**Background**

A dealer in workshop machinery supplies sign makers, joiners and display builders. They cut full sheets of plywood, acrylic and fabric, and some thin steel. They need a flatbed CO2 laser cutting machine that takes a whole sheet and runs from an ordinary workshop supply. It will stand in a controlled laser area where everyone wears eye protection.

**Goals**

- Cut anywhere on a 1300 x 2500 mm sheet with a 130 W laser.
- Carry 150 kg of sheet. Take material up to 35 mm high, bow included, and hold focus on sheets that are not flat.
- Travel at 400 mm/s along the sheet and 600 mm/s across it.
- Keep outlines true within 0.5 mm over the full sheet.
- Let one person clear offcuts from one long side, without tools and with the bed in place.
- Stop the beam when a cover over the laser or its mirrors is opened, or when cooling water fails.

**Constraints**

- 300 machines a year.
- Floor space with everything shut: 4.1 x 2.15 m. Sheets are loaded by hand at no more than 700 mm above the floor.
- Mass up to 900 kg without sheet. Two people roll it into place, and it must then stand level on an uneven floor.
- Supply: 230 V single phase, 16 A socket, 1.6 kW without chiller, pump and extractor.
- Customer's connections: 10 mm water hoses, a 6 mm tube with assist gas at 6 bar, and a 150 mm extraction hose.
- Smoke and fine dust through a full shift; guides and drives must be kept clean.
- Electrical equipment and emergency stop to IEC 60204-1.
- The maker is a welding and sheet-metal shop with a small machining section. None of its milling machines takes a frame of this size, and its press brake cannot fold the machine's full length in one piece.

**Design reasoning**

**What the sheet asks for**

1. **The sheet lies still and a gantry travels.** A moving bed needs twice 2500 mm, so 5 m of floor against 4.1 m. The gantry has 2520 mm between buffers and the head 1310 mm, so both cover the sheet with a few millimetres over.

2. **The tube rides in the gantry.** A tube fixed to the frame would see its beam path change by 2520 + 1310 = 3830 mm, and the spot with it. On the gantry only the 1310 mm of head travel remains. The price is a heavier gantry, about 80 kg. In return the high-voltage lead is 0.4 m long and never flexes.

3. **Bed of 27 lengthwise blades at 50 mm pitch, tops at 628 mm.** Crosswise blades at that pitch would number 51. The blades stand in five slotted combs on 50.8 mm square tubes. With a third of the sheet's weight on one tube (500 N over 1395 mm), it sags 0.4 mm. Sheets slide in over the front apron, between posts 1395 mm apart.

4. **Two hoppers and two drawers under the bed.** Offcuts slide into pans 360 x 1150 mm that pull out on one side. One 152.4 mm pipe serves both hoppers: six 50 mm intakes in the rear one, an open end in the front one.

**A true track on an unmachined frame**

5. **Welded S235 tube with separate rail seats.** The side beams are 152.4 x 101.6 x 4.5 mm. Half the gantry, 400 N, bends one by 0.02 mm between legs 1241 mm apart. Weld distortion matters more, and the frame cannot be milled. Each rail therefore lies on a loose milled bar, levelled on jack screws and bedded in 1.5 mm of resin.

6. **Belts move the gantry.** A 25 mm ball screw 2.8 m long whirls near 400 rev/min, while 400 mm/s at 20 mm lead needs 1200. Two 25 mm toothed belts have no such limit. Their return runs lie in tubes inside the side beams, apart from the cables.

7. **One motor and a cross shaft drive both belts.** Two open-loop motors could lose steps separately and rack the gantry. The shaft's couplers are also where the two belts can be brought into step.

8. **The X beam is an 80 x 85 mm aluminium extrusion.** A 5 kg head at mid-span (1550 mm) bends it 0.03 mm. The tube, mirrors and head all stand on this beam; the sheet housing only covers them.

**Force on each axis**

| Axis | Drive | Available | Needed |
|---|---|---|---|
| Along | 4.5 N m stepper, 50 mm a turn | 2.2 N m running: 2π x 2.2 / 0.05 = 276 N, rated 260 N | 80 kg x 1.5 m/s² = 120 N; about 195 N with drag |
| Across | 2 N m stepper, 40 mm a turn | 0.9 N m running: 141 N, rated 135 N | about 65 N at 8 m/s² |
| Focus | 0.45 N m stepper, 2 mm screw | current limited, rated 220 N | about 15 N |

9. **Structure behind those forces.** If the nozzle is driven onto the sheet at the focus motor's 450 N peak, the 58 mm between nozzle and screw gives 26 N m. The two long 9 mm guide blocks are rated about 37 N m together. At the X rail the lever is 127 mm, so 57 N m, which one size 20 block, rated about 270 N m in roll, carries.

**Holding focus and keeping the lens whole**

10. **A capacitive nozzle steers the focus slide over metal sheet.** The slide has 59 mm between limit sensors. The fixed part of the head ends 43 mm above the blades, which sets the material height. The last mirror stays put, and a draw tube slides over a fixed sleeve as the lens moves.

11. **The lens sits in a drawer over an O-ring.** Gas at 6 bar lifts it with 0.6 x π/4 x 25² = 295 N, which two M4 thumb screws hold at 17 MPa each. Its nose fits one way up only. The 2.5 mm lens's own strength at 6 bar is still to be worked out.

**Smoke, services and stopping**

12. **Pleated bellows cover the two long rails and their belts.** They shut to 296 mm and open to 2924 mm; the gantry asks for 312 to 2864 mm.

13. **A cable chain on each side.** The drawer-side chain takes water, gas and the tube supply's cables; the console-side chain takes motor and sensor leads. A small chain behind the X beam serves the head.

14. **Interlocks act at two levels.** Lost water flow or an open front lid removes the tube's enable and halts the controller. Opening the tube lid or an end cover removes the enable and drops the two contactors, in series, that feed drives and tube. The stop button works them too. A single contactor that welded shut would leave that button dead; of two, the other still cuts the power, and a safety relay refuses the next start until both have dropped out.

**Making, at 300 a year**

- Frame: tube sawn and drilled in jigs, plates laser-cut, all welded, then powder-coated with threads and earth points masked.
- Rail seats: 2936 mm bars. Whether the maker's mill takes that length is to be asked; if not, they are bought milled.
- Covers: 1.52 and 1.9 mm DC01, laser-cut and folded, with relief at the corners. Chain trays are made in two 1794 mm lengths for the brake.
- Louvred doors: turret-punched, then folded.
- Blades and X beam: 6063 extrusions. Blades alone take 27 x 2.51 m x 300 = 20 km a year, which justifies a die.
- Head plates, mirror blocks and pedestals: 6061 milled in two to four set-ups, with inside corners that suit the cutters.
- Gantry shoes, tube arms and saddles: laser-cut 12.7 mm 6061, then drilled.
- Drive shafts, idler axles, draw tube, optic rings and nozzle: turned. The cross shaft is sawn from bright bar.
- Bought: rails, ball screw, motors, belts, pulleys, bearings, bellows, chains, tube, optics, locks, castors, levelling feet and boxed electrics.

**Assembly and service**

1. Weld and coat the frame; fit levelling feet, castors, combs and blades.
2. Level and bed the rail seats; fit rails, blocks and buffers.
3. Fit the Y motor, shafts, idlers and belts.
4. Bolt on gantry shoes and X beam. Square the beam about its inboard dowels, then tighten.
5. Fit the X drive and the bench-built head.
6. Add housing, tube supply, mirrors, tube and lids.
7. Fit electrics, rear panel and console, then aprons, bellows, chains and trays, and wire them.
8. Hang doors, insert drawers, fill the tube with water, align the mirrors and test the stop circuit.

Doors lift off their pins for service. The reduction belt is changed through the gap left when a coupler slides back.

**Check against the brief**

| Target | Verdict |
|---|---|
| 1300 x 2500 mm sheet | Met: 1310 x 2520 mm travel |
| 130 W laser | Met by the tube's rating |
| 150 kg of sheet | Met: even all 1500 N on one tube gives 1500 x 1395 / 8 / 8634 = 30 MPa, against 235 MPa |
| 35 mm material | Met: 43 mm under the head |
| Focus on bowed sheets | To be tested on steel; missed on plywood, acrylic and fabric, which a capacitive nozzle cannot follow. A sprung ring round the nozzle must feel those sheets for the focus slide, and may mark acrylic or drag fabric: to be tested |
| 400 and 600 mm/s | Met on force; motor speeds are 480 and 900 rev/min |
| 0.5 mm outlines | To be tested; see the cross shaft below |
| Offcuts | Met for pieces that fall through the 46 mm gaps between blades, provided they slide down the 30° hoppers: to be tested. Missed for larger ones: the far edge is 928 + 650 = 1578 mm from the drawer side, out of reach. Jobs must cut them small, or the buyer allow clearing from both sides: not yet asked |
| Beam stops for covers and water | Met in the circuit; to be tested. A cover sensor that sticks on goes unseen, so monitored safety switches must replace them |
| 4.1 x 2.15 m | Met: 3.69 x 1.92 m |
| Loading height 700 mm | Met: 628 mm on the castors, at most 652 mm on the levelling feet |
| 900 kg | To be weighed; a like machine has about 700 kg |
| Rolled in, level | Rolling on six castors to be tested. Castors alone would follow an uneven floor, so six M16 feet are turned down on site: they lift the frame up to 20 + 70 - 12.7 - 8 - 45 = 24 mm (base, stud, plate, lock nut, floor gap) |
| 230 V, 16 A, 1.6 kW | Power to be tested at the mains. A 480 W drive supply would take the supplies' full outputs to 1624 W before losses; with the 240 W one drawn they add to 1000 + 240 + 144 = 1384 W, which is 1591 W at an assumed 87% efficiency; a lower one calls for better supplies. At full speed the needed forces take 195 x 0.4 + 65 x 0.6 = 117 W of the 240 W; motor losses come on top and may cost acceleration: to be tested |
| Water, gas and extraction connections | Gas (6 mm push-in) and extraction (152.4 mm spigot) met. The water barbs are 8 mm, for hose 10 mm outside; if 10 mm is the bore, they must grow: the buyer is to be asked |
| Clean guides and drives | Missed on the gantry: the long rails and their belts are covered, but the X rail and belt are open from below and the focus guides are exposed. Roller blinds on both sides of the head must close the housing from below, and a soft gaiter must wrap the focus guides; to be tested |
| IEC 60204-1 | To be tested. The only stop button is on the console; the risk assessment must say whether the drawer side needs another |

Weak spots still open:

- At 260 N the cross shaft twists 0.011 rad, which is 0.36 mm at the belt on the side away from the motor. Acceleration must stay gentle when outlines matter. How gentle must be worked out before release, or a 20 mm shaft fitted, which cuts the 0.36 mm to 0.14 mm.
- No axis has an encoder, so lost steps show only at the next homing. Motors with encoders must be fitted, unless the buyer, who is still to be asked, can live without.

One hazard I do not accept:
- The bed is open, so safety relies on the controlled area. Eye protection does not keep 80 kg of gantry off an arm: both its faces need pressure-sensitive bumpers in the stop circuit, deeper than its measured stopping distance.

The model that follows does not have the bumpers, the sprung ring, the monitored safety switches, or the gantry's blinds and gaiter yet. Still to be worked out are the bumpers' depth and their room at the ends of travel, the ring's force on the sheet, and how blinds and gaiter fit round the moving head. I will release the machine only with all of them in place.

design.py (build123d, millimetres) builds the pieces and their assembly, and ends with product, the parts list, where each made piece names the folder of its shop programs. Part 1 of 5:

FILE: design.py
"""Flatbed CO2 laser cutter, 1300 x 2500 mm, with the tube in a travelling gantry.

x runs along the machine with the console end at +x, y across it with the drawers at -y.
The machine's Y axis moves the gantry along x, its X axis the head along y, its Z axis the lens.
"""

import math
from collections import defaultdict
from contextlib import contextmanager

from build123d import *


# ---- Sheet and plate
FOIL, SKIN, STOUT, BRACKET, BASE, GUSSET, CLAMP, END_PLATE, PLATE, SLAB = 0.61, 1.52, 1.9, 3.04, 4.76, 6.35, 7.94, 9.53, 12.7, 25.4
EDGE_BREAK = (0.2, 0.5)  # the cut edges of each steel blank are dressed by hand before folding and coating; drawn square
NEAR, FAR = -1, 1  # drawer side, console side
SIDES = (NEAR, FAR)

# ---- ISO metric threads
PITCH = {3: 0.5, 4: 0.7, 5: 0.8, 6: 1.0, 8: 1.25, 11: 0.75, 16: 2.0, 20: 1.0, 27: 1.0}
CLEAR = {3: 3.4, 4: 4.5, 5: 5.5, 6: 6.6, 8: 9.0}
FINE_PITCH, LOCK_NUT_H = 0.5, 2.5  # M5 x 0.5 of the barrel sensors and mirror adjusters
CLINCH = {4: (5.4, 7.9, 2), 5: (6.4, 8.7, 2)}  # hole, body, height
RIVET_NUT, RIVET_FOLD = {5: (7, 9), 6: (9, 11)}, 1.5  # hole, and length behind the wall; what folds up there
DOWELS, DOWEL_PRESS, DOWEL_SLIP = {4: 12, 6: 40}, -0.02, 0.02  # ISO 2338 lengths by diameter; their holes are reamed under or over
KEYS = {15: (5, 20, 3), 18: (6, 16, 3.5)}  # DIN 6885 by shaft: width, length, depth in the shaft

# ---- Frame
HALF_W, FLOOR_GAP = 850, 45
FRAME_FRONT, FRAME_REAR = -225, -3380
FRAME_L = FRAME_FRONT - FRAME_REAR
TUBE, TUBE_WALL, TUBE_R, LIGHT_WALL = 88.9, 4.5, 6.5, 3
RIVET_KINDS = {LIGHT_WALL: ("Rivet nut", "0.5 to 3.5"), TUBE_WALL: ("Long rivet nut", "3 to 6")}  # by wall: name and grip
BEAM_W, BEAM_H, BEAM_TOP = 152.4, 101.6, 617
INNER, BEAM_Y, BEAM_LOW = HALF_W - BEAM_W, HALF_W - BEAM_W / 2, BEAM_TOP - BEAM_H
SILL_Y, SILL_TOP = HALF_W - TUBE / 2, FLOOR_GAP + TUBE
LEG_H, MID_X = BEAM_LOW - SILL_TOP, -1510
LEG_X = (FRAME_FRONT - TUBE / 2, MID_X, 2 * MID_X - FRAME_FRONT + TUBE / 2, FRAME_REAR + TUBE / 2)
BAY_X = [(a + b) / 2 for a, b in zip(LEG_X, LEG_X[1:])]
BAY_W, REAR_BAY_W = LEG_X[0] - LEG_X[1] - TUBE, LEG_X[2] - LEG_X[3] - TUBE
FRONT_SILL = 31.75
BEARER, BEARER_TOP = 50.8, 587
BEARER_X = [MID_X + 610 * k for k in range(-2, 3)]
FOOT_X, FOOT_W, FOOT_OUT, FOOT_HOLE, GUSSET_H = (-295, -1815, -3335), 76, 55, 30, 58
FOOT_STUD, FOOT_BASE = 70, 20  # levelling foot: its M16 stud, and the height of hexagon and pad
TAB_W, TAB_L, TAB_T, TAB_HOLE = 40, 50, CLAMP, 35
CASTOR_Y, CASTOR_REACH, CASTOR_HOLES, CASTOR_AXLE = 620, 135, (80, 60), (14, 50 - SILL_TOP)
BETWEEN = BEAM_W - 2 * STOUT  # width between the cheeks of a post
BEAM_PORT, TUNNEL = (798, 535), (38.1, 25.4, 1.5, 3)  # y and z of the cables in a side beam; the belt's own tube above them
TRAY_PORT, HOSE_PORT_X, PORT_D = (-1800, 552), -3100, 50
EDGING, EDGING_LIP, BARB_D, PUSH_IN_D, CORD_D, CORD_RISE, CORD_Y = 1, 1, 8, 12, 9, 7, 730

# ---- Bed, hoppers and drawers
BED_TOP, BLADE_L, BLADE_H, BLADE_T, BLADE_PITCH, BLADES = 628, 2510, 38, 4, 50, 27
BLADE_Y = [BLADE_PITCH * (k - (BLADES - 1) / 2) for k in range(BLADES)]
COMB_H, COMB_TOP, COMB_SCREWS, COMB_SCREW_Z = 64, 612, (-575, 25, 575), BEARER_TOP - BEARER / 2
HOPPER_RIM, HOPPER_MOUTH = (605, INNER), (160, 250)  # half sizes along x and y
HOPPER_LOW, HOPPER_RISE = 256, 258
DUCT_D, DUCT_L, DUCT_Z, DUCT_X = 152.4, 2500, 385, -3450  # spigot for 150 mm extraction hose
INTAKE_D, INTAKES = 50, (-80, 0, 80)
LEDGE_Z, LEDGE_SCREWS = 584, [(-236, side * 160) for side in SIDES]
DRAWER_W, DRAWER_H, DRAWER_Z = 405, 110, 202
PAN_W, PAN_L, PAN_LOW, PAN_LIP, PAN_PLAY = 360, 1150, 153, 15, 1
RUNNER_TOP, RUNNER_W, RUNNER_HALF, RAMP_L, RAMP_DROP, HOLD_DOWN_GAP = 246, 22, 810, 20, 6, 3

# ---- Posts, console, aprons and trays
FRONT_X, POST_BACK, POST_NOSE, POST_LOW, POST_TOP = 8, 72, 172, 424, 750
POST_LINE = [(FRONT_X, FLOOR_GAP), (FRONT_X, POST_LOW), (118, POST_LOW), (POST_NOSE, 470), (POST_NOSE, POST_TOP), (POST_BACK, POST_TOP)]
CAP_REAR, CAP_FRONT, CAP_LOW, CAP_SCREW_Z = -3500, -3430, 488, (558, 602)
FAN_AT, FAN_HOLES, FAN_DEPTH = (-115, 355), 105, 38  # 120 mm fan
SWITCH_X, SWITCH_Z, PANEL_HOLE = (-70, -150), 470, 22.3  # 22 mm pilot devices
CONSOLE_REAR, CONSOLE_TOP, CONSOLE_SEAM, CONSOLE_SLOPE = -45, 912, 722, 12
CONSOLE_SCREW_Z = 736
CONSOLE_SCREWS = [(100, CONSOLE_SCREW_Z), (150, CONSOLE_SCREW_Z)]
KEYPAD_AT, STOP_AT, METER_AT, PORTS_Z = (134, 0), (34, -42), (36, 30), 590
KEYPAD_CUT, METER_CUT, PORTS_CUT, PULL_CUT = (110, 110), (38, 38), (84, 26), (92, 30)
APRON_CREST, APRON_KNEE, APRON_LOW = -174, 468, 400
APRON_SCREW_X, APRON_FOOT_X, REAR_APRON_SCREW_X = -205, -45, (-2820, -3330)
TRAY_FRONT, TRAY_REAR, TRAY_W, TRAY_LOW, TRAY_H, TRAY_R = 78, -3510, 78, 540, 145, 6
TRAY_L = (TRAY_FRONT - TRAY_REAR) / 2  # two lengths a side, to suit the brake
TRAY_X = (TRAY_FRONT - TRAY_L / 2, TRAY_REAR + TRAY_L / 2)
TRAY_SCREWS, TRAY_SCREW_DROP, TRAY_CAP_SCREWS = (-550, 0, 550), 12, [(16, 27), (16, 118)]
REAR_PANEL_Z, REAR_SCREW_Z = (60, 484), (180, 440)
UNION_Y, GLAND_AT, UNION_Z = (-400, -470, -540), (600, 280), 200  # water in, water out, gas
FLOW_SWITCH_AT, GAS_VALVE_AT, PLUG_AT = (UNION_Y[1], 350), (UNION_Y[2], 350), (CAP_REAR + 30, GLAND_AT[0] - 110, 25)
VALVE_EARS, VALVE_AXIS, VALVE_HALF = [(-24, 0), (24, 0)], 24, 42

# ---- Doors
DOOR_GAP, DOOR_DEPTH, PANEL_DEPTH, PANEL_SPLIT, DOOR_TILT = 1.5, 25, 20, 369, 12
PIN_BACK, PIN_D, PIN_H, PIN_HOLE, PIN_STUD = 13, 8, 15, 9.2, 12
MAGNET_D, MAGNET_L, MAGNET_STUD, KEEPER_AT = 16, 25, 7, 64
LOCKS = {"door": (88, 68, SKIN + MAGNET_L + TAB_T), "cover": (48, 40, 2 * SKIN)}  # plate, cut-out, and from the face to the cam
LOCK_W, LOCK_CUT_W, LOCK_DEPTH, PLUG_D, PLUG_INSET, CAM_T, CAM_LAP = 28, 20.4, 16, 12, 10, 2.5, 14
DOOR_H = LEG_H - 2 * DOOR_GAP
LOCK_Z, LOCK_X, FRONT_LOCK_Y = BEAM_LOW - TAB_HOLE, 350, 500
FRONT_DOOR_LOW = FLOOR_GAP + FRONT_SILL + DOOR_GAP
DOORS = {"side": (BAY_W, DOOR_H, LOCK_X), "small": (REAR_BAY_W, DOOR_H, 0), "front": (2 * INNER, APRON_LOW - DOOR_GAP - FRONT_DOOR_LOW, FRONT_LOCK_Y)}
PIN_SPAN = {"side": 450, "small": 170, "front": 550}
LOUVRE_COLUMNS = {"side": (10, 100), "small": (4, 105), "front": (8, 150)}  # count, pitch
LOUVRE_L, LOUVRE_W, LOUVRE_H, LOUVRE_ROWS = 60, 12, 4, (60, 95, 130)

# ---- Profile rails: size 20 for Y and X, size 9 for Z
RAIL_W, RAIL_H, RAIL_PITCH, RAIL_GRIP = 20, 17.5, 60, 9
BLOCK_W, BLOCK_L, BLOCK_H, BLOCK_HOLES, BLOCK_THREAD, MINI_THREAD = 44, 77.5, 30, (36, 32), 6, 3
BUFFER_D, BUFFER_H, BUFFER_STUD, STOP_SCREWS = 20, 20, 12, [(8, -9.5), (8, 9.5)]
END_STOPS = {"Y": (47, 36.5), "X": (22, 15.5)}  # height, and that of the buffer
MINI_W, MINI_H, MINI_L, MINI_SCREWS = 9, 6.5, 115, (-50, -10, 10, 50)
MINI_BLOCK_L, MINI_BLOCK_H, MINI_HOLES = 39.9, 10, (16, 15)  # the long block, MGN9H

# ---- Y axis
GANTRY_X, Y_RANGE = -1045, (-1910, 610)  # 2500 of work and 10 to each buffer
SHOE_L, SHOE_W = 320, 104
Y_RAIL_X, Y_RAIL_Y, Y_RAIL_L, Y_BLOCK_X = GANTRY_X + sum(Y_RANGE) / 2, 745, 2840, 115
Y_RAIL_SCREWS = [RAIL_PITCH * k for k in (-23, *range(-21, 22, 3), 23)]
Y_STOP = (Y_RANGE[1] - Y_RANGE[0] + SHOE_L) / 2 + BRACKET + BUFFER_H
SEAT_W, SEAT_H, SEAT_L, BEDDING, SEAT_GRIP = 31.75, 12.7, 2936, 1.5, 7  # heights from the beam
SEAT_BOLTS = [(x, 0) for x in range(-1400, 1401, 400)]
SEAT_JACKS, JACK_L = [(x, side * 11) for x, _ in SEAT_BOLTS for side in SIDES], 12
Y_BELT_Y, Y_BELT_W, Y_SHAFT_Z, Y_CENTRES = 786, 25, 598, 62
Y_SENSOR_AT, Y_MOTOR_SCREWS = (-3114, 813), [(758, 533), (838, 533)]
GROMMET_AT, SENSOR_EARS = (Y_SENSOR_AT[0] - 60, Y_SENSOR_AT[1]), [(-15, 0), (15, 0)]
# A bellows shuts to 296 and opens to 2924; the gantry asks for 312 to 2864.
BELLOWS_LOW, BELLOWS_H, BELLOWS_HALF, PLEATS, SIDE_FLANK, TOP_FLANK = 620, 128, 78, 73, 22, 26
PLEAT_OPEN, PLEAT_SHUT, FABRIC, BELLOWS_SCREWS = 40, 4, 1.5, [(-40, 85), (40, 85)]

# ---- Belt drives: HTD 5M for travel, HTD 3M for the reductions
BELT_BACK, SMALL_BELT_BACK, SMALL_BELT_W = 1.7, 1.2, 15  # belts are drawn without their teeth
Y_TEETH, X_TEETH, WHEEL_TEETH, Y_PINION_TEETH, X_PINION_TEETH = 40, 24, 96, 24, 32
Y_PULLEY_R, X_PULLEY_R, WHEEL_R, Y_PINION_R, X_PINION_R = 31.3, 18.5, 45.5, 11.1, 14.9
SPAN, SHAFT_D, JOURNAL_D, SHAFT_END = 52, 18, 15, 100  # a shaft's zero is the middle of its travel belt
WHEEL_AT, WHEEL_W, HUB_L, COUPLER_AT, COUPLER_L, COUPLER_SCREW = 51, 18, 8, SHAFT_END + 2, 30, 7.5
CROSS_SHAFT_D, AXLE_D, TAKE_UP, SHAFT_FLAT = 15.875, 12, 8, 0.5
HUB_FIT, JOURNAL_L = JOURNAL_D - 0.03, 10  # f7 where wheel and coupler slide on
KEYWAYS = {SHAFT_D: 0, JOURNAL_D: WHEEL_AT + 3}
PEDESTAL_AT, PEDESTAL_SCREW, PEDESTAL_BASE = (SPAN + PLATE) / 2, 28, 10
B6002, B626 = (15, 20.4, 32, 9), (6, 10.2, 19, 6)  # bore, inner ring, outside, width
SEAT_6002, SEAT_626, JOURNAL_FIT, AXLE_FIT = B6002[2] - 0.01, B626[2] - 0.01, JOURNAL_D + 0.01, AXLE_D - 0.02  # M7, M7, k5, f7
NEMA34 = dict(side=86, long=80, square=69.6, pilot=73, shaft=14, out=32, screw=5)
NEMA23 = dict(side=57, long=76, square=47.14, pilot=38.1, shaft=8, out=32, screw=4)
NEMA17 = dict(side=42, long=40, square=31, pilot=22, shaft=5, out=22, screw=3)
Y_MOTOR_FACE, SOCKET_H = 76, 5.5

# ---- Gantry: x from its middle, z from the deck, which is the top of the X beam
SHOE_LOW = BEAM_TOP + SEAT_H + BLOCK_H
X_BEAM_W, X_BEAM_H, X_BEAM_L, X_BEAM_X, X_BEAM_WALL, X_BEAM_ROOF = 80, 85, 1700, 47, 5, 8
DECK = SHOE_LOW + PLATE + SLAB + X_BEAM_H
RISER_Y, RISER_W, RISER_HOLES, RISER_DOWELS = 775, 76.2, (48, 60), [(0, -36), (0, 36)]
RISER_DOWEL_ROOM = (DOWEL_SLIP, 0.4)  # in riser and X beam: the inboard dowel locates them, the outboard one clocks them for the bolts
SEAT_SCREWS = (-45, 45)
ANCHOR_X, ANCHOR_BAR, Y_CLAMP_HOLES, X_CLAMP_HOLES = -35, (76.2, 50.8), (55, 36), (80, 26)
ANCHOR_H = SHOE_LOW - Y_SHAFT_Z - Y_PULLEY_R - BELT_BACK
STOOL_X, STOOL_Y, STOOL_HOLES = -115, 812, (40, 22)
OUTRIGGER_W, OUTRIGGER_H, OUTRIGGER_WALL, OUTRIGGER_Y, OUTRIGGER_L = 63.5, 38.1, 4.8, 797, 110
OUTRIGGER_X = X_BEAM_X + (X_BEAM_W + OUTRIGGER_W) / 2
OUTRIGGER_BOLT, OUTRIGGER_SCREWS = 25, (13, 43)
HOUSE_HALF, HOUSE_H, HOUSE_END, BOX_Y, END_H, CROWN_Y, CROWN_R = 250, 223, 955, 755, 182, 865, 380
CROWN = [(HOUSE_END, 4), (HOUSE_END, END_H), (CROWN_Y, HOUSE_H, CROWN_R), (BOX_Y, HOUSE_H)]
PARTITION_X, STRIP_HALF, HINGE_Y, HINGE_RISE, HINGE_HOLES = -38.5, 65, 440, 7, [(20, -18), (20, 18)]
LID_HALF, LID_LIP, LID_OUT, LID_DROP = 753, 15, HOUSE_HALF - STRIP_HALF, HINGE_RISE + HOUSE_H - SKIN
WINDOW_Y, WINDOW_DROP, WINDOW_W, WINDOW_H, PANE = 344, 88, 590, 90, 3
WINDOW_STUDS = [(u, v) for u in (-230, 0, 230) for v in (-57, 57)]
PULL_Y, PULL_DROP, COVER_LOCK_Z, COVER_TOP, TIE_MOUNTS = 445, 185, 50, BOX_Y + 8, [(y, 77) for y in (-302, -274)]
LID_SWITCH_AT, COVER_SWITCH_AT, LID_GAP, COVER_GAP, HOOK_X, HOOK_W = (236, 160), (212, 140), 1.2, 0.5, 170, 40
FLOOR_PORT, FLOOR_PORT_CUT, LID_STOP_AT, LID_PAD_AT = (-70, 885), (56, 50, 10), (230, 763), (240, 741)
CHAIN_Y, CHAIN_FIXED, CHAIN_BEND, CHAIN_END, CHANNEL_H = 885, -1900, -2420, -125, 55
X_CHAIN_X, X_CHAIN_FIXED, X_CHAIN_BEND, X_CHAIN_LOOP, CHAIN_SCREWS = -23, 0, 245, 96, (12, 30)
CHAIN_W, CHAIN_H, CHAIN_WALL, CHAIN_LOOP, X_CHAIN_LAP, CHAIN_NUT_H = 50, 35, 1.5, 185, 21, 6
CHANNEL_SCREWS = [(x, 56) for x in (-160, -25, 110)]
X_CHAIN_W, X_CHAIN_H, SHELF_SCREWS, SHELF_SCREW_Z = 24, 20, (-660, -220, 220, 660), -55
SHELF_PORT, SHELF_PORT_CUT = (-25, -70), (20, 40, 6)

# ---- X axis
NOZZLE_X, HEAD_Y, X_HALF = 185, -350, 655
X_RAIL_X, X_RAIL_L, X_BELT_X, X_BELT_W, X_SHAFT_Y, X_CENTRES = 58, 1380, 25, 15, 790, 80
X_RAIL_SCREWS = [RAIL_PITCH * k for k in range(-11, 12, 2)]
X_STOP, X_RAIL_DATUMS = X_HALF + BLOCK_L / 2 + BUFFER_H, [(X_RAIL_X + RAIL_W / 2 + 2, y) for y in (-630, 0, 630)]
X_SHAFT_Z = BLOCK_H + PLATE + BELT_BACK + X_PULLEY_R
PEDESTAL_H = X_SHAFT_Z - BASE
BASE_SCREWS, X_SENSOR_AT = [(-5, -22), (16, 28)], (20, 716)
Y_SHAFT_X, Y_IDLER_X = FRAME_REAR - END_PLATE - PEDESTAL_H, FRAME_FRONT + END_PLATE + PEDESTAL_H
SHELF_TOP = BLOCK_H + PLATE + X_CHAIN_H - X_CHAIN_LOOP

# ---- Optics
LIGHT_RISE = 35.5  # of the beam above the head plate
LIGHT_Z = BLOCK_H + PLATE + LIGHT_RISE
LASER_X, LASER_D, LASER_L, LASER_START, BARB_Y, MIRROR_Y = -175, 80, 1680, -800, 45, -895  # 130 W tube
SADDLE_Y = (LASER_START + 320, LASER_START + LASER_L - 320)
SADDLE_T, LINER, LINER_FREE, STRAP_SCREW, ELECTRODE_Y, ELECTRODE_R, LASER_NECK = PLATE, 2, 3, 54, 15, 24, 30
SADDLE_SCREWS, SADDLE_PLAY, WASHER_T = [(-30, -56), (30, -56)], 2.5, 3
ARM_HALF, ARM_DEPTH, ARM_SCREWS, ARM_Y = 43, 18, (22, 72), [y + SADDLE_T for y in SADDLE_Y]
BRIDGE_TOP, BRIDGE_SCREWS = SKIN + PLATE, [(22, -842), (72, -842)]
SUPPLY_AT, SUPPLY_SIZE, SUPPLY_EARS = (370, 112), (300, 170, 80), (316, 140)  # on the back of the partition
LENS_T, GASKET, GASKET_FREE = 2.5, 0.4, 0.5
MIRROR_W, MIRROR_GAP, OPTIC_D, OPTIC_T, OPTIC_LEDGE = 50, 3, 25, 3, 2
ADJUSTERS, ADJUSTER_L, PULLS, SPRING_L = [(-17, 22), (17, 22), (0, -24)], 20, [(-19, 0), (19, 0)], 10
SPRING_D, SPRING_WIRE, POST_BAR = 6.6, 0.8, 31.75
BLOCK_SIDE_HOLES, BLOCK_BASE_HOLES = [(-29, -17), (-17, -29)], [(-18, -29), (18, -29)]

# ---- Head: zero on the nozzle's axis, under the head plate
HEAD_W, BACK_X, BACK_H, Z_RAIL_Y, Z_RAIL_MID = 130, -95.5, 129, 45, -67
HEAD_TAIL = X_CHAIN_X - NOZZLE_X
SCREW_X, SCREW_D, SCREW_LEAD, NUT_D, NUT_HOLES, SEAT_TALL = -58, 10, 2, 18, [(0, -13.5), (0, 13.5)], 38.1
Z_RANGE, CARRIAGE_HIGHEST = (-25, 35), -27  # 59 between the limit sensors, and 0.5 on to each stop
CARRIAGE_Z, STOP_ROD_L = CARRIAGE_HIGHEST - Z_RANGE[1], BACK_H - Z_RANGE[1] + Z_RANGE[0]
TARGET_H, SENSOR_GAP = 2.8, 2  # the sensors ride on the slide, and see steel bolt heads from 2.5
Z_SENSOR_FACES = -TARGET_H - SENSOR_GAP - CARRIAGE_HIGHEST, TARGET_H + SENSOR_GAP - BACK_H - CARRIAGE_Z - Z_RANGE[0]
FLAG_X, FLAG_SCREWS, HEAD_GRIP = X_SENSOR_AT[0] - NOZZLE_X, [(0, 28), (0, 42)], 7
WING_X, WING_T, BARREL_D, BARREL_H, NECK_TOP = BACK_X + PLATE + MINI_BLOCK_H, 7.5, 56, 47.6, 30
DRAW_TUBE_D, DRAW_TUBE_BORE, DRAW_TUBE_H, DRAW_TUBE_SEAT, DRAW_TUBE_FIT, SPIGOT_L = 34, 27, 37, 31, 31.08, 12
SLEEVE_D, SLEEVE_BORE, SLEEVE_L, FLANGE_D, FLANGE_T = 26, 22, 63.5, 41.8, 2
BARREL_BORE, SEAL_D, SEAL_CORD, SEAL_GROOVE = 19, 25, 2, (2.8, 1.6)  # O-ring 23 x 2
NOZZLE_D, NOZZLE_H, NOZZLE_RIM, NOZZLE_STEM, NOZZLE_TIP, NOZZLE_BORE, ORIFICE = 28, 12, 3, 5.5, 4, 7, 2
BARREL_SCREWS, STOP_ROD_AT, Z_SENSORS = [(x, y) for x in (-8, 8) for y in (-22, 22)], (-48, 22), [(-31, -22), (-50, -22)]
BARREL_DOWELS, BACK_DOWELS, TOE_DOWELS = [(0, -23), (0, 23)], (-35, 35), (-9, 9)
BACK_SCREWS, TOE_SCREWS, AMPLIFIER_SCREWS, SENSOR_L = (-50, 0, 50), (-20, 20), [(-44, -6), (-44, -19)], 30
GAS_PORT_Z, GAS_PORT_TURN, GAS_FACE, GAS_FACE_D, NECK_D, INSULATOR_H, Z_COUPLING_SCREWS = -37, 45, 21, 12, 44, 12, (20, 35)
DRAWER_SLOT, SLOT_DEPTH, DRAWER_NOSE, DRAWER_GRIP, LEAD_IN = 34, PLATE + 0.7, -23, 54, 0.6
DRAWER_SCREWS, DRAWER_SCREW_L = [(-20, 11.5), (20, -11.5)], 30
GAS_HOSE_AT = (40, 28)  # the hose falls in front of the head plate, clear of the bellows

# ---- Electrical bay: y of each unit and its width, height and depth
BAY_Z, BAY_FACE, DUCTING_Z, DUCTING = 300, FRAME_FRONT + STOUT, 495, 60
UNITS = {
    "Drive supply": (-400, 115, 215, 50),
    "Logic supply": (-280, 98, 199, 38),
    "Mains filter": (-180, 55, 85, 40),
    "Y driver": (180, 53, 150, 97),
    "X driver": (260, 48, 118, 75),
    "Z driver": (340, 48, 86, 55),
    "Controller": (460, 150, 180, 35),
    "Height controller": (580, 70, 120, 32),
}
DIN_Y, DIN_L, DIN_SCREWS, DUCTING_SCREWS = 5, 290, (-110, 110), (-610, 10, 610)
DIN_UNITS = {"Safety relay": (-124, 22.5, 99, 114), "Breaker": (-90, 36, 80, 70), "Contactor": (-40, 52, 78, 85), "Terminal block": (40, 96, 50, 42),
             "Second contactor": (120, 52, 78, 85)}
BOARD_AT, BOARD_W, BOARD_H, BOARD_T, STANDOFF = (-570, 330), 140, 96, 1.6, 10
BOARD_HOLES = [(x, y) for x in (-65, 0, 65) for y in (-43, 43)]
BOARD_PLUGS, PLUG_TOP = {name: (20 * k - 50, 33) for k, name in enumerate(("supply", "flow", "guards", "alarm", "enable", "stop"))}, 9
BAY_SCREWS = [(y, FLOOR_GAP + 55) for y in (-600, 0, 600)]
BAY_TAB_Z, EARTH_AT, BAY_CORD_Z, BAY_CLIPS = 560, (60, 190), 160, (100, 400)
FRAME_EARTH, GANTRY_EARTH, DOOR_EARTH, REAR_EARTH, CONSOLE_EARTH, EARTH_STUD_L = (-120, 90), (-110, 925), 620, (640, 380), 830, 16


# ======== Features that many pieces share

def corners(across, along, at=(0, 0)):
    """The four points of a rectangular hole pattern."""
    return [(at[0] + i * across / 2, at[1] + j * along / 2) for i in SIDES for j in SIDES]


def spot(axis, along, u=0, v=0):
    """A point from its coordinate on the named axis and its two others, in x, y, z order."""
    return Vector({"x": (along, u, v), "y": (u, along, v), "z": (u, v, along)}[axis])


def block(x0, x1, y0, y1, z0, z1, mode=Mode.ADD):
    with Locations(((x0 + x1) / 2, (y0 + y1) / 2, (z0 + z1) / 2)):
        Box(abs(x1 - x0), abs(y1 - y0), abs(z1 - z0), mode=mode)


def rod(d, axis, start, end, at=((0, 0),), mode=Mode.ADD, end_d=None):
    """Cylinders, or cones that end at end_d, along an axis."""
    standing = (Align.CENTER, Align.CENTER, Align.MIN)
    with Locations(*[Plane(spot(axis, start, u, v), z_dir=spot(axis, end - start)).location for u, v in at]):
        if end_d is None:
            Cylinder(d / 2, abs(end - start), align=standing, mode=mode)
        else:
            Cone(d / 2, end_d / 2, abs(end - start), align=standing, mode=mode)


def holes(d, axis, start, end, at=((0, 0),), end_d=None):
    rod(d, axis, start, end, at, Mode.SUBTRACT, end_d)


def tapped(d, axis, mouth, end, at=((0, 0),)):
    """Blind tapped holes; the tap drill goes three pitches further and ends in its point."""
    way, core = math.copysign(1, end - mouth), round(d - PITCH[d], 1)
    floor = end + way * 3 * PITCH[d]
    holes(d, axis, mouth, end, at)
    holes(core, axis, end, floor, at)
    holes(core, axis, floor, floor + way * 0.3 * core, at, end_d=0)


def reamed(d, mouth, end, at):
    """Blind dowel holes along z; the pilot drill goes a little further and ends in its point."""
    way, pilot = math.copysign(1, end - mouth), round(d - 0.2, 1)
    holes(d, "z", mouth, end, at)
    holes(pilot, "z", end, end + way, at)
    holes(pilot, "z", end + way, end + way * (1 + 0.3 * pilot), at, end_d=0)


def rounded(points, closed=True):
    """A wire through (x, y) or (x, y, corner radius)."""
    edges, ends = [], []
    for k, point in enumerate(points):
        here = Vector(point[:2])
        if len(point) == 2:
            ends.append((here, here))
            continue
        back, on = ((Vector(points[j % len(points)][:2]) - here).normalized() for j in (k - 1, k + 1))
        half = math.radians(back.get_angle(on)) / 2
        ends.append((here + back * point[2] / math.tan(half), here + on * point[2] / math.tan(half)))
        crown = here + (back + on).normalized() * point[2] * (1 / math.sin(half) - 1)
        edges.append(Edge.make_three_point_arc(ends[-1][0], crown, ends[-1][1]))
    for (_, a), (b, _) in zip(ends, ends[1:] + ends[:closed]):
        if (b - a).length > 1e-6:
            edges.append(Edge.make_line(a, b))
    return Wire.combine(edges)[0]


def beside(points, by, thickness, radius):
    """The line that runs at a depth "by" in a folded sheet, with its radius at each bend."""
    lefts = [Vector(a[1] - b[1], b[0] - a[0]).normalized() for a, b in zip(points, points[1:])]
    line = []
    for point, before, after in zip(points, [lefts[0], *lefts], [*lefts, lefts[-1]]):
        at = Vector(point[:2]) + (before + after) * by / (1 + before.dot(after))
        turn, inside = before.cross(after).Z, point[2] if len(point) > 2 else radius
        line.append((at.X, at.Y, inside + (thickness - by if turn > 0 else by)) if abs(turn) > 1e-9 else (at.X, at.Y))
    return line


class Outline(BaseSketchObject):
    """A polygon whose corners may carry a radius."""

    def __init__(self, *points, mode=Mode.ADD):
        face = Face(rounded(points))
        super().__init__(face if face.normal_at().Z > 0 else -face, mode=mode)


class Fold(Outline):
    """The section of a folded sheet: the points follow one face, and the metal lies to their left."""

    def __init__(self, points, thickness, radius=None, inset=0, mode=Mode.ADD):
        one, other = (beside(points, by, thickness, radius or thickness) for by in (inset, thickness - inset))
        super().__init__(*one, *other[::-1], mode=mode)


def box_tube(width, height, wall, radius):
    RectangleRounded(width, height, radius)
    RectangleRounded(width - 2 * wall, height - 2 * wall, radius - wall, mode=Mode.SUBTRACT)


def optic_seat():
    """Seat in a plate for a 25 mm mirror or lens under an M27 x 1 ring."""
    holes(22, "z", 0, OPTIC_LEDGE)
    holes(OPTIC_D + 0.2, "z", OPTIC_LEDGE, 4)
    holes(26, "z", 4, 6.7)
    holes(27, "z", 6.7, PLATE)


def barbs(half, sheet, x=0, width=20):
    for side in SIDES:
        with Locations(Location((x, side * half, -sheet - 0.1), (0, 0, 90 - 90 * side)) * Rot(-90, 0, 0)):
            Wedge(width, 4, 0.7, 0, 0, width, 0.05, align=(Align.CENTER, Align.MIN, Align.MIN))


def snap_case(cut, depth, sheet):
    """The body of a panel fitting behind its bezel, with a barb on two springy walls."""
    w, h = cut[0] / 2 - 0.2, cut[1] / 2 - 0.2
    block(-w, w, -h, h, -depth, 0)
    barbs(h, sheet)
    block(1.5 - w, w - 1.5, 1.5 - h, h - 1.5, 1.5 - depth, 0, Mode.SUBTRACT)


# ======== Welded frame

def side_beam(side):
    """Zero at the middle of the front end."""
    z = BEAM_LOW + BEAM_H / 2
    with BuildPart() as beam:
        with BuildSketch(Plane.YZ):
            box_tube(BEAM_W, BEAM_H, TUBE_WALL, TUBE_R)
        extrude(amount=-FRAME_L)
        holes(RIVET_NUT[6][0], "y", 0, side * BEAM_W, [(x + dx - FRAME_FRONT, TRAY_LOW - TRAY_SCREW_DROP - z) for x in TRAY_X for dx in TRAY_SCREWS])
        holes(PORT_D, "y", 0, side * BEAM_W, [(TRAY_PORT[0] - FRAME_FRONT, TRAY_PORT[1] - z)])
        holes(PORT_D, "z", 0, -BEAM_H, [(HOSE_PORT_X - FRAME_FRONT, side * (Y_RAIL_Y - BEAM_Y))])
        holes(5, "z", 0, BEAM_H, [(Y_RAIL_X + x - FRAME_FRONT, side * (Y_RAIL_Y - BEAM_Y)) for x, _ in SEAT_BOLTS])
        if side == FAR:
            holes(12, "z", 0, BEAM_H, [(GROMMET_AT[0] - FRAME_FRONT, GROMMET_AT[1] - BEAM_Y)])
    return beam.part


def make_near_side_beam():
    return side_beam(NEAR)


def make_far_side_beam():
    return side_beam(FAR)


def make_belt_tunnel():
    """Runs through a side beam from end plate to end plate, and keeps the Y belt's return run from the cables and hoses."""
    with BuildPart() as tube:
        with BuildSketch(Plane.YZ):
            box_tube(*TUNNEL)
        extrude(amount=-FRAME_L - 2 * END_PLATE)
    return tube.part


def door_pins(side):
    """x of the pins on which the doors of that side stand."""
    doors = [(BAY_X[2], PIN_SPAN["small"])] + [(x, PIN_SPAN["side"]) for x in BAY_X[:2] if side == FAR]
    return [x + way * span for x, span in doors for way in SIDES]


def sill(side):
    with BuildPart() as tube:
        with BuildSketch(Plane.YZ):
            box_tube(TUBE, TUBE, TUBE_WALL, TUBE_R)
        extrude(amount=-FRAME_L)
        holes(RIVET_NUT[5][0], "z", 0, TUBE, [(x - FRAME_FRONT, side * (TUBE / 2 - PIN_BACK)) for x in door_pins(side)])
    return tube.part


def make_near_sill():
    return sill(NEAR)


def make_far_sill():
    return sill(FAR)


def make_leg():
    with BuildPart() as leg:
        with BuildSketch():
            box_tube(TUBE, TUBE, TUBE_WALL, TUBE_R)
        extrude(amount=LEG_H)
        holes(7, "x", 0, TUBE, [(0, 40)])  # vent for welding
    return leg.part


def make_rear_leg():
    with BuildPart() as leg:
        add(make_leg())
        holes(RIVET_NUT[6][0], "x", 0, -TUBE, [(0, z - SILL_TOP) for z in REAR_SCREW_Z])
    return leg.part


def make_cross_member():
    with BuildPart() as member:
        with BuildSketch(Plane.XZ):
            box_tube(TUBE, TUBE, TUBE_WALL, TUBE_R)
        extrude(amount=HALF_W - TUBE, both=True)
        holes(RIVET_NUT[6][0], "x", 0, TUBE, [(y, z - FLOOR_GAP - TUBE / 2) for y, z in BAY_SCREWS])
    return member.part


def make_bed_bearer():
    with BuildPart() as bearer:
        with BuildSketch(Plane.XZ):
            box_tube(BEARER, BEARER, LIGHT_WALL, 5)
        extrude(amount=INNER, both=True)
        holes(RIVET_NUT[6][0], "x", 0, BEARER, [(y, 0) for y in COMB_SCREWS])
    return bearer.part


def make_front_sill():
    with BuildPart() as tube:
        with BuildSketch(Plane.XZ):
            box_tube(FRONT_SILL, FRONT_SILL, LIGHT_WALL, 4)
        extrude(amount=INNER, both=True)
        holes(RIVET_NUT[5][0], "z", 0, FRONT_SILL, [(FRONT_SILL / 2 - PIN_BACK, side * PIN_SPAN["front"]) for side in SIDES])
    return tube.part


def make_rail_seat():
    """Zero on the beam. No mill takes the welded frame, so the bar is milled loose, levelled on jack screws and bedded in resin."""
    with BuildPart() as seat:
        block(-SEAT_L / 2, SEAT_L / 2, -SEAT_W / 2, SEAT_W / 2, BEDDING, SEAT_H)
        holes(5, "z", 0, SEAT_H, [(x, 0) for x in Y_RAIL_SCREWS] + [(end * (Y_STOP + x), y) for end in SIDES for x, y in STOP_SCREWS] + SEAT_JACKS)
        holes(CLEAR[5], "z", 0, SEAT_H, SEAT_BOLTS)
        holes(10, "z", SEAT_GRIP, SEAT_H, SEAT_BOLTS)
    return seat.part


def make_seat_bedding():
    """Resin that fills the gap under a levelled rail seat."""
    with BuildPart() as resin:
        block(-SEAT_L / 2, SEAT_L / 2, -SEAT_W / 2, SEAT_W / 2, 0, BEDDING)
        holes(CLEAR[5], "z", 0, BEDDING, SEAT_BOLTS + SEAT_JACKS)
    return resin.part


def make_beam_end_plate():
    """Closes a side beam and carries its pedestals; x points outboard, y is the height above the floor."""
    belt, half, high, ear = Y_BELT_Y - BEAM_Y, BETWEEN / 2, BEAM_TOP + 19, SPAN / 2 + PLATE
    with BuildPart() as plate:
        with BuildSketch():
            Outline((-half, BEAM_LOW), (half, BEAM_LOW), (half, BEAM_TOP), (belt + ear, BEAM_TOP), (belt + ear, high, 2), (belt + 16, high, 2),
                    (belt + 16, BEAM_TOP + 4, 3), (belt - 16, BEAM_TOP + 4, 3), (belt - 16, high, 2), (belt - ear, high, 2), (belt - ear, BEAM_TOP), (-half, BEAM_TOP))
            with Locations((belt, Y_SHAFT_Z - Y_PULLEY_R + 0.25)):  # the belt's tunnel lies on the floor of this cut
                RectangleRounded(TUNNEL[0] + 0.5, TUNNEL[1] + 0.5, TUNNEL[3], mode=Mode.SUBTRACT)
            with Locations((BEAM_PORT[0] - BEAM_Y, BEAM_PORT[1])):
                SlotOverall(58, 24, mode=Mode.SUBTRACT)
        extrude(amount=END_PLATE / 2, both=True)
        holes(5, "z", -END_PLATE, END_PLATE, corners(2 * PEDESTAL_AT, 2 * PEDESTAL_SCREW, (belt, Y_SHAFT_Z)))
        holes(6, "z", -END_PLATE, END_PLATE, [(y - BEAM_Y, z) for y, z in Y_MOTOR_SCREWS])
        tapped(4, "x", half, half - 8, [(z, 0) for z in CAP_SCREW_Z])
    return plate.part


def make_foot_plate():
    """Tapped M16 for a levelling foot, which stays raised while the machine rolls on its castors."""
    with BuildPart() as plate:
        with BuildSketch():
            Outline((-FOOT_W / 2, 0), (FOOT_W / 2, 0), (FOOT_W / 2, FOOT_OUT, 3), (-FOOT_W / 2, FOOT_OUT, 3))
        extrude(amount=PLATE)
        holes(16, "z", 0, PLATE, [(0, FOOT_HOLE)])
    return plate.part


def make_foot_gusset():
    with BuildPart() as gusset:
        with BuildSketch(Plane.YZ):
            Outline((0, 0), (FOOT_OUT - 3, 0), (FOOT_OUT - 3, 5, 2), (6, GUSSET_H, 2), (0, GUSSET_H))
        extrude(amount=GUSSET / 2, both=True)
    return gusset.part


def make_weld_tab():
    """Takes a door's magnet and cam, or the screw of an apron or the electrical plate; zero on the welded edge."""
    with BuildPart() as tab:
        with BuildSketch():
            Outline((-TAB_W / 2, 0), (-TAB_W / 2, -TAB_L, 5), (TAB_W / 2, -TAB_L, 5), (TAB_W / 2, 0))
        extrude(amount=-TAB_T)
        holes(6, "z", 0, -TAB_T, [(0, -TAB_HOLE)])
    return tab.part


def make_castor_plate():
    with BuildPart() as plate:
        with BuildSketch():
            Outline((-CASTOR_REACH - 25, -55, 5), (55, -55, 5), (55, 55, 5), (-CASTOR_REACH - 25, 55, 5))
        extrude(amount=PLATE)
        holes(8, "z", 0, PLATE, corners(*CASTOR_HOLES))
    return plate.part


def make_sensor_pad():
    with BuildPart() as pad:
        with BuildSketch():
            RectangleRounded(60, 20, 3)
        extrude(amount=PLATE)
        holes(4, "z", 0, PLATE, SENSOR_EARS)
    return pad.part


# ======== Posts, rear caps and console, drawn in x and z of the machine

def post_cheek(outer, console):
    with BuildPart() as cheek:
        with BuildSketch(Plane.XZ):
            Outline(*beside(POST_LINE, 0, STOUT, STOUT), (POST_BACK, BEAM_TOP), (FRAME_FRONT, BEAM_TOP), (FRAME_FRONT, FLOOR_GAP))
            if not outer:  # opens into the electrical bay
                Outline((-210, 120, 10), (-25, 120, 10), (-25, 370, 10), (-50, 370, 5), (-50, 392, 5), (-85, 392, 5), (-85, 490, 10), (-140, 535, 10), (-210, 535, 10),
                        mode=Mode.SUBTRACT)
        extrude(amount=STOUT / 2, both=True)
        if outer:
            holes(114, "y", -STOUT, STOUT, [FAN_AT])
            holes(CLEAR[4], "y", -STOUT, STOUT, corners(FAN_HOLES, FAN_HOLES, FAN_AT))
        if console:
            holes(CLINCH[4][0], "y", -STOUT, STOUT, CONSOLE_SCREWS)
        if console and not outer:
            holes(5, "y", -STOUT, STOUT, [FRAME_EARTH])
        if console and outer:
            holes(PANEL_HOLE, "y", -STOUT, STOUT, [(x, SWITCH_Z) for x in SWITCH_X])
    return cheek.part


def make_near_post_outer_cheek():
    return post_cheek(outer=True, console=False)


def make_near_post_inner_cheek():
    return post_cheek(outer=False, console=False)


def make_far_post_outer_cheek():
    return post_cheek(outer=True, console=True)


def make_far_post_inner_cheek():
    return post_cheek(outer=False, console=True)


def make_near_post_front():
    with BuildPart() as front:
        with BuildSketch(Plane.XZ):
            Fold(POST_LINE, STOUT)
        extrude(amount=BETWEEN / 2, both=True)
    return front.part


def make_far_post_front():
    with BuildPart() as front:
        add(make_near_post_front())
        holes(PORT_D, "z", POST_TOP - STOUT, POST_TOP, [((POST_BACK + POST_NOSE) / 2, 0)])
        block(POST_NOSE - STOUT, POST_NOSE, -PORTS_CUT[1] / 2, PORTS_CUT[1] / 2, PORTS_Z - PORTS_CUT[0] / 2, PORTS_Z + PORTS_CUT[0] / 2, Mode.SUBTRACT)
        holes(CLINCH[4][0], "x", POST_NOSE - STOUT, POST_NOSE, [(0, CONSOLE_SCREW_Z)])
    return front.part


def make_post_deck():
    """The bellows slides on it, and the idler stands in its notch; y points outboard."""
    half, rear = BETWEEN / 2, FRAME_FRONT + END_PLATE + 1
    with BuildPart() as deck:
        with BuildSketch():
            Outline((rear, -half), (POST_BACK, -half), (POST_BACK, half), (rear, half), (rear, 58), (-70, 58, 5), (-70, -32, 5), (rear, -32))
        extrude(amount=STOUT / 2, both=True)
    return deck.part


def make_rating_plate():
    with BuildPart() as plate:
        with BuildSketch():
            RectangleRounded(110, 100, 3)
        extrude(amount=FOIL)
    return plate.part


def make_bellows_seat():
    """Carries a bellows' end on post, rear cap or gantry shoe; rail and belt pass through its notch, whose edge trips the home sensor."""
    half, top = BETWEEN / 2, POST_TOP - STOUT - BELLOWS_LOW
    with BuildPart() as seat:
        with BuildSketch(Plane.YZ):
            Outline((-half, 0), (-58, 0), (-58, 37, 1), (58, 37, 1), (58, 0), (half, 0), (half, top), (-half, top))
        extrude(amount=BRACKET / 2, both=True)
        holes(3, "x", -BRACKET, BRACKET, BELLOWS_SCREWS)
        holes(CLEAR[5], "x", -BRACKET, BRACKET, [(y, SHOE_LOW + PLATE / 2 - BELLOWS_LOW) for y in SEAT_SCREWS])
    return seat.part


def make_rear_cap_back():
    with BuildPart() as back:
        with BuildSketch(Plane.XZ):
            Fold([(CAP_FRONT, POST_TOP), (CAP_REAR, POST_TOP), (CAP_REAR, CAP_LOW), (FRAME_REAR - 1, CAP_LOW)], STOUT)
        extrude(amount=BETWEEN / 2, both=True)
    return back.part


def make_rear_cap_outer_cheek():
    with BuildPart() as cheek:
        with BuildSketch(Plane.XZ):
            Outline((CAP_FRONT, POST_TOP), (CAP_REAR, POST_TOP, 2 * STOUT), (CAP_REAR, CAP_LOW, 2 * STOUT), (FRAME_REAR, CAP_LOW), (FRAME_REAR, BEAM_TOP), (CAP_FRONT, BEAM_TOP))
        extrude(amount=STOUT / 2, both=True)
        holes(CLEAR[4], "y", -STOUT, STOUT, [(FRAME_REAR - END_PLATE / 2, z) for z in CAP_SCREW_Z])
    return cheek.part


def make_rear_cap_inner_cheek():
    with BuildPart() as cheek:
        with BuildSketch(Plane.XZ):
            Outline((CAP_FRONT, POST_TOP), (CAP_REAR, POST_TOP, 2 * STOUT), (CAP_REAR, BEAM_TOP), (CAP_FRONT, BEAM_TOP))
        extrude(amount=STOUT / 2, both=True)
    return cheek.part


def console_line():
    nose = POST_NOSE + STOUT
    brow = CONSOLE_TOP - (nose - CONSOLE_REAR) * math.tan(math.radians(CONSOLE_SLOPE))
    return [(nose, CONSOLE_SEAM), (nose, brow, 16), (CONSOLE_REAR, CONSOLE_TOP), (CONSOLE_REAR, POST_TOP + 2)]


def console_desk():
    """The sloping top: zero at its rear edge, x down the slope."""
    return Location((CONSOLE_REAR, 0, CONSOLE_TOP), (0, CONSOLE_SLOPE, 0))


def make_console_top():
    with BuildPart() as top:
        with BuildSketch(Plane.XZ):
            Fold(console_line(), STOUT)
        extrude(amount=BEAM_W / 2, both=True)
        with BuildSketch(Plane(console_desk())):
            with Locations(KEYPAD_AT):
                Rectangle(*KEYPAD_CUT)
            with Locations(METER_AT):
                Rectangle(*METER_CUT)
            with Locations(STOP_AT):
                Circle(PANEL_HOLE / 2)
        extrude(amount=-STOUT, mode=Mode.SUBTRACT)
        holes(CLEAR[4], "x", POST_NOSE, POST_NOSE + STOUT, [(0, CONSOLE_SCREW_Z)])
        holes(5, "x", CONSOLE_REAR, CONSOLE_REAR + STOUT, [(0, CONSOLE_EARTH)])
    return top.part


def make_console_cheek():
    with BuildPart() as cheek:
        with BuildSketch(Plane.XZ):
            Outline(*beside(console_line(), 0, STOUT, STOUT), (POST_BACK + 2, POST_TOP + 2), (POST_BACK + 2, CONSOLE_SEAM))
        extrude(amount=STOUT / 2, both=True)
        holes(CLEAR[4], "y", -STOUT, STOUT, CONSOLE_SCREWS)
    return cheek.part


# ======== Aprons, trays and panels

def make_front_apron():
    lip = MID_X + BLADE_L / 2 + 2
    with BuildPart() as apron:
        with BuildSketch(Plane.XZ):
            Fold([(-62, APRON_LOW), (FRONT_X, APRON_LOW), (FRONT_X, APRON_KNEE), (APRON_CREST, BEAM_TOP), (lip, BEAM_TOP), (lip, BEAM_TOP - 22)], STOUT)
        extrude(amount=INNER - 0.6, both=True)
        for side in SIDES:  # the lip slides in over the tabs
            block(lip, lip + 3 * STOUT, side * (INNER - TAB_L - 2), side * INNER, BEAM_LOW, BEAM_TOP, Mode.SUBTRACT)
        holes(CLEAR[6], "z", APRON_LOW, APRON_LOW + STOUT, [(APRON_FOOT_X, side * (INNER - TAB_HOLE)) for side in SIDES])
        holes(CLEAR[6], "z", BEAM_TOP - STOUT, BEAM_TOP, [(APRON_SCREW_X, side * (INNER - TAB_HOLE)) for side in SIDES])
        holes(CLEAR[4], "z", BEAM_TOP - STOUT, BEAM_TOP, LEDGE_SCREWS)
    return apron.part


def make_dross_ledge():
    """Hangs under the front apron, and shuts the slot before the first comb against beam and dross."""
    web, top = MID_X + BLADE_L / 2 + 3 + 3 * STOUT, BEAM_TOP - 2 * STOUT
    with BuildPart() as ledge:
        with BuildSketch(Plane.XZ):
            Fold([(BEARER_X[-1] + BEARER / 2 + BRACKET + 0.5, LEDGE_Z), (web, LEDGE_Z), (web, top), (web + 20, top)], STOUT)
        extrude(amount=INNER - 10, both=True)
        for side in SIDES:  # it slides in past the apron's tabs
            block(web - STOUT, web + 20, side * (INNER - TAB_L - 2), side * INNER, top - TAB_T, BEAM_TOP, Mode.SUBTRACT)
        holes(CLINCH[4][0], "z", top, BEAM_TOP, LEDGE_SCREWS)
    return ledge.part


def make_rear_apron():
    """Its lip turns in under the blades, and shuts the slot behind the last bearer."""
    lip = MID_X - BLADE_L / 2 - 2
    with BuildPart() as apron:
        with BuildSketch(Plane.XZ):
            Fold([(BEARER_X[0] - BEARER / 2 - 0.5, LEDGE_Z), (lip, LEDGE_Z), (lip, BEAM_TOP), (CAP_REAR, BEAM_TOP), (CAP_REAR, CAP_LOW)], STOUT)
        extrude(amount=INNER - 0.6, both=True)
        holes(CLEAR[6], "z", BEAM_TOP - STOUT, BEAM_TOP, [(x, side * (INNER - TAB_HOLE)) for x in REAR_APRON_SCREW_X for side in SIDES])
    return apron.part


def chain_tray(end):
    """Zero on the side beam's face, at the floor of the tray; the cap closes the given end."""
    anchor = CHAIN_FIXED - TRAY_X[1]
    with BuildPart() as tray:
        with BuildSketch(Plane.YZ):
            Fold([(STOUT, -23), (STOUT, 0), (TRAY_W, 0), (TRAY_W, TRAY_H, TRAY_R), (TRAY_W - 15, TRAY_H)], STOUT)
        extrude(amount=TRAY_L / 2 - 0.2, both=True)
        holes(CLEAR[6], "y", 0, STOUT, [(x, -TRAY_SCREW_DROP) for x in TRAY_SCREWS])
        holes(CLEAR[4], "y", TRAY_W - STOUT, TRAY_W, [(end * (TRAY_L / 2 - x), z) for x, z in TRAY_CAP_SCREWS])
        holes(CLEAR[4], "z", 0, STOUT, [(end * (x - anchor), CHAIN_Y - HALF_W) for x in CHAIN_SCREWS])
    return tray.part


def make_left_chain_tray():
    return chain_tray(-1)


def make_right_chain_tray():
    return chain_tray(1)


def make_tray_cap():
    """Zero at the tray's end, on the inside of its outer wall, midway between the screws."""
    (back, low), (_, high) = TRAY_CAP_SCREWS
    with BuildPart() as cap:
        with BuildSketch():
            Fold([(0, 3 - TRAY_W), (0, 0), (-26, 0)], STOUT)
        extrude(amount=TRAY_H / 2 - STOUT - 0.3, both=True)
        for end in SIDES:  # clear of the tray's round edge
            block(-26, 0, -TRAY_R, 0, end * (TRAY_H / 2 - STOUT - TRAY_R), end * TRAY_H, Mode.SUBTRACT)
        holes(CLINCH[4][0], "y", -STOUT, 0, [(-back, side * (high - low) / 2) for side in SIDES])
    return cap.part


def pan(width, height, depth=DOOR_DEPTH):
    """A panel with four flanges: zero at the middle of its lower edge, its face on z = 0."""
    relief = 3 * SKIN
    with BuildPart() as panel:
        with BuildSketch(Plane.XZ.offset(-height / 2)):
            Fold([(width / 2, -depth), (width / 2, 0), (-width / 2, 0), (-width / 2, -depth)], SKIN)
        extrude(amount=height / 2 - relief, both=True)
        with BuildSketch(Plane.YZ):
            Fold([(height, -depth), (height, 0), (0, 0), (0, -depth)], SKIN)
        extrude(amount=width / 2 - relief, both=True)
    return panel.part


def louvre():
    """The hood of one louvre, open along its lower edge."""
    with BuildPart() as hood:
        with BuildSketch(Plane.YZ):
            Outline((-LOUVRE_W / 2, 0), (LOUVRE_W / 2, 0), (-LOUVRE_W / 2, LOUVRE_H))
        extrude(amount=LOUVRE_L / 2, both=True)
        with BuildSketch(Plane.XZ):
            Outline((-LOUVRE_L / 2, 0), (LOUVRE_L / 2, 0), (0, LOUVRE_L / 2))
        extrude(amount=LOUVRE_W, both=True, mode=Mode.INTERSECT)
    return hood.part


def louvre_places(kind):
    columns, pitch = LOUVRE_COLUMNS[kind]
    return [(pitch * (k - (columns - 1) / 2), y) for y in LOUVRE_ROWS for k in range(columns)]


def lock_cuts(spread, height):
    half = LOCKS["door"][1] / 2
    for x in {-spread, spread}:
        block(x - half, x + half, height - LOCK_CUT_W / 2, height + LOCK_CUT_W / 2, -SKIN, 0, Mode.SUBTRACT)

def pin_places(kind):
    return [(side * PIN_SPAN[kind], -PIN_BACK) for side in SIDES]


def door_blank(kind):
    opening, height, lock_spread = DOORS[kind]
    with BuildPart() as panel:
        add(pan(opening - 2 * DOOR_GAP, height))
        lock_cuts(lock_spread, height + DOOR_GAP - TAB_HOLE)
        holes(PIN_HOLE, "y", 0, SKIN, pin_places(kind))
        if kind == "front":
            holes(5, "y", 0, SKIN, [(DOOR_EARTH, -PIN_BACK)])
    return panel.part


def door(kind):
    hood = louvre()
    with BuildPart() as panel:
        add(door_blank(kind))
        with Locations(*louvre_places(kind)):
            add(hood)
        with Locations(*[(x, y, -SKIN) for x, y in louvre_places(kind)]):
            add(hood, mode=Mode.SUBTRACT)
    return panel.part


def make_side_door():
    return door("side")


def make_small_door():
    return door("small")


def make_front_door():
    return door("front")


def make_upper_panel():
    with BuildPart() as panel:
        add(pan(BAY_W - 2 * DOOR_GAP, BEAM_LOW - DOOR_GAP - PANEL_SPLIT, PANEL_DEPTH))
        lock_cuts(LOCK_X, LOCK_Z - PANEL_SPLIT)
        holes(PIN_HOLE, "y", 0, SKIN, pin_places("side"))
    return panel.part


def make_lower_panel():
    half, high = PAN_W / 2 + PAN_LIP + 2, PANEL_SPLIT - SILL_TOP - DOOR_GAP
    with BuildPart() as panel:
        add(pan(BAY_W, high))
        block(-half, half, PAN_LOW - 1 - SILL_TOP, RUNNER_TOP + HOLD_DOWN_GAP - SILL_TOP, -SKIN, 0, Mode.SUBTRACT)
        holes(CLINCH[5][0], "y", high - SKIN, high, pin_places("side"))
    return panel.part


def make_rear_panel():
    """Closes the frame's rear end and carries the service unions; its top flange guards the Y drive from below."""
    low, high = REAR_PANEL_Z
    with BuildPart() as panel:
        with BuildSketch(Plane.XZ):
            Fold([(-16, low), (0, low), (0, high), (CAP_REAR - FRAME_REAR + 2, high)], STOUT)
        extrude(amount=SILL_Y + 18, both=True)
        holes(CLEAR[6], "x", -STOUT, 0, [(side * SILL_Y, z) for side in SIDES for z in REAR_SCREW_Z])
        holes(DUCT_D + 2, "x", -STOUT, 0, [(0, DUCT_Z)])
        holes(5, "x", -STOUT, 0, [REAR_EARTH])
        holes(16.3, "x", -STOUT, 0, [GLAND_AT, *[(y, UNION_Z) for y in UNION_Y]])
        holes(CLINCH[4][0], "x", -STOUT, 0, [(y + ear, z) for y, z in (FLOW_SWITCH_AT, GAS_VALVE_AT) for ear, _ in VALVE_EARS])
    return panel.part


# ======== Bed, hoppers and drawers

def blade_section():
    return [(-BLADE_T / 2, 0), (BLADE_T / 2, 0), (BLADE_T / 2, BLADE_H - 8), (0.7, BLADE_H), (-0.7, BLADE_H), (-BLADE_T / 2, BLADE_H - 8)]


def make_bed_blade():
    with BuildPart() as blade:
        with BuildSketch(Plane.YZ):
            Outline(*blade_section())
        extrude(amount=BLADE_L / 2, both=True)
    return blade.part


def make_blade_comb():
    """Zero at the middle of its top edge; the slots let it be levelled to the nozzle."""
    with BuildPart() as comb:
        with BuildSketch(Plane.YZ):
            Rectangle(2 * INNER - 20, COMB_H, align=(Align.CENTER, Align.MAX))
            with Locations(*[(y, 0) for y in BLADE_Y]):
                Rectangle(BLADE_T + 0.4, 2 * (COMB_TOP - BED_TOP + BLADE_H), mode=Mode.SUBTRACT)
            with Locations(*[(y, COMB_SCREW_Z - COMB_TOP) for y in COMB_SCREWS]):
                SlotCenterToCenter(5, CLEAR[6], rotation=90, mode=Mode.SUBTRACT)
        extrude(amount=BRACKET)
    return comb.part


def hopper_slope(across):
    """The inside of a hopper plate: zero at the mouth, y up the slope."""
    run = HOPPER_RIM[across] - SKIN - HOPPER_MOUTH[across]
    return Plane((0, HOPPER_MOUTH[across], 0), x_dir=(1, 0, 0), z_dir=(0, -HOPPER_RISE, run)), math.hypot(run, HOPPER_RISE)


def hopper_plate(across):
    """One face of a funnel; across is 0 for an end and 1 for a side."""
    rim, mouth = HOPPER_RIM[across] - SKIN, HOPPER_MOUTH[across]
    wide, narrow = HOPPER_RIM[1 - across] - SKIN, HOPPER_MOUTH[1 - across]
    slope, long = hopper_slope(across)
    with BuildPart() as plate:
        with BuildSketch(Plane.YZ):
            Fold([(rim, BEARER_TOP - BEARER - HOPPER_LOW), (rim, HOPPER_RISE), (mouth, 0)], SKIN)
        extrude(amount=wide - 8, both=True)
        with BuildSketch(slope):
            for side in SIDES:
                Outline((side * narrow, 0), (side * narrow, -5), (side * wide, -5), (side * wide, long))
        extrude(amount=2 * SKIN, both=True, mode=Mode.SUBTRACT)
    return plate.part


def make_hopper_side():
    return hopper_plate(1)


def make_hopper_end():
    return hopper_plate(0)


def make_hopper_duct_end():
    slope, long = hopper_slope(0)
    stretch = long / HOPPER_RISE
    skew = SKIN * math.sqrt(stretch**2 - 1) / 2
    with BuildPart() as plate:
        add(hopper_plate(0))
        with BuildSketch(slope):
            with Locations((0, (DUCT_Z - HOPPER_LOW) * stretch + skew)):
                Ellipse(DUCT_D / 2 + 0.3, (DUCT_D / 2 + 0.3) * stretch + skew)
        extrude(amount=2 * SKIN, both=True, mode=Mode.SUBTRACT)
    return plate.part


def make_fume_duct():
    """One pipe from the spigot to the front hopper, where it ends open; six intakes in the rear hopper draw about half of the air."""
    with BuildPart() as duct:
        rod(DUCT_D, "x", 0, DUCT_L)
        holes(DUCT_D - 3, "x", 0, DUCT_L)
        holes(INTAKE_D, "y", -DUCT_D, DUCT_D, [(BAY_X[1] + x - DUCT_X, 0) for x in INTAKES])
    return duct.part


def make_drawer_runner():
    """At each end a ramp lifts the pan's lip on, and a flared tongue steers its wall."""
    high, relief, knee = RUNNER_TOP - SILL_TOP, 3 * STOUT, RUNNER_HALF + 9
    with BuildPart() as runner:
        with BuildSketch(Plane.XZ):
            Fold([(RUNNER_W, high), (0, high), (0, 0), (RUNNER_W, 0)], STOUT)
        extrude(amount=RUNNER_HALF)
        with BuildSketch(Plane.YZ.offset(relief)):
            Fold([(-RUNNER_HALF, high), (-knee, high), (-knee - RAMP_L, high - RAMP_DROP)], STOUT)
        extrude(amount=RUNNER_W - relief)
        with BuildSketch(Plane.XY.offset(30)):
            Fold([(0, -RUNNER_HALF), (0, -knee), (RAMP_DROP, -knee - RAMP_L)], STOUT)
        extrude(amount=high - 60)
        mirror(about=Plane.XZ)
    return runner.part


def make_drawer_hold_down():
    """Lies over the pan's lip, so that a drawer stays level when it is pulled out; zero on the edge of the runner's top."""
    with BuildPart() as strip:
        with BuildSketch(Plane.XZ):
            Fold([(2 - RUNNER_W, HOLD_DOWN_GAP), (0, HOLD_DOWN_GAP), (0, -12)], STOUT)
        extrude(amount=PAN_L / 2, both=True)
    return strip.part
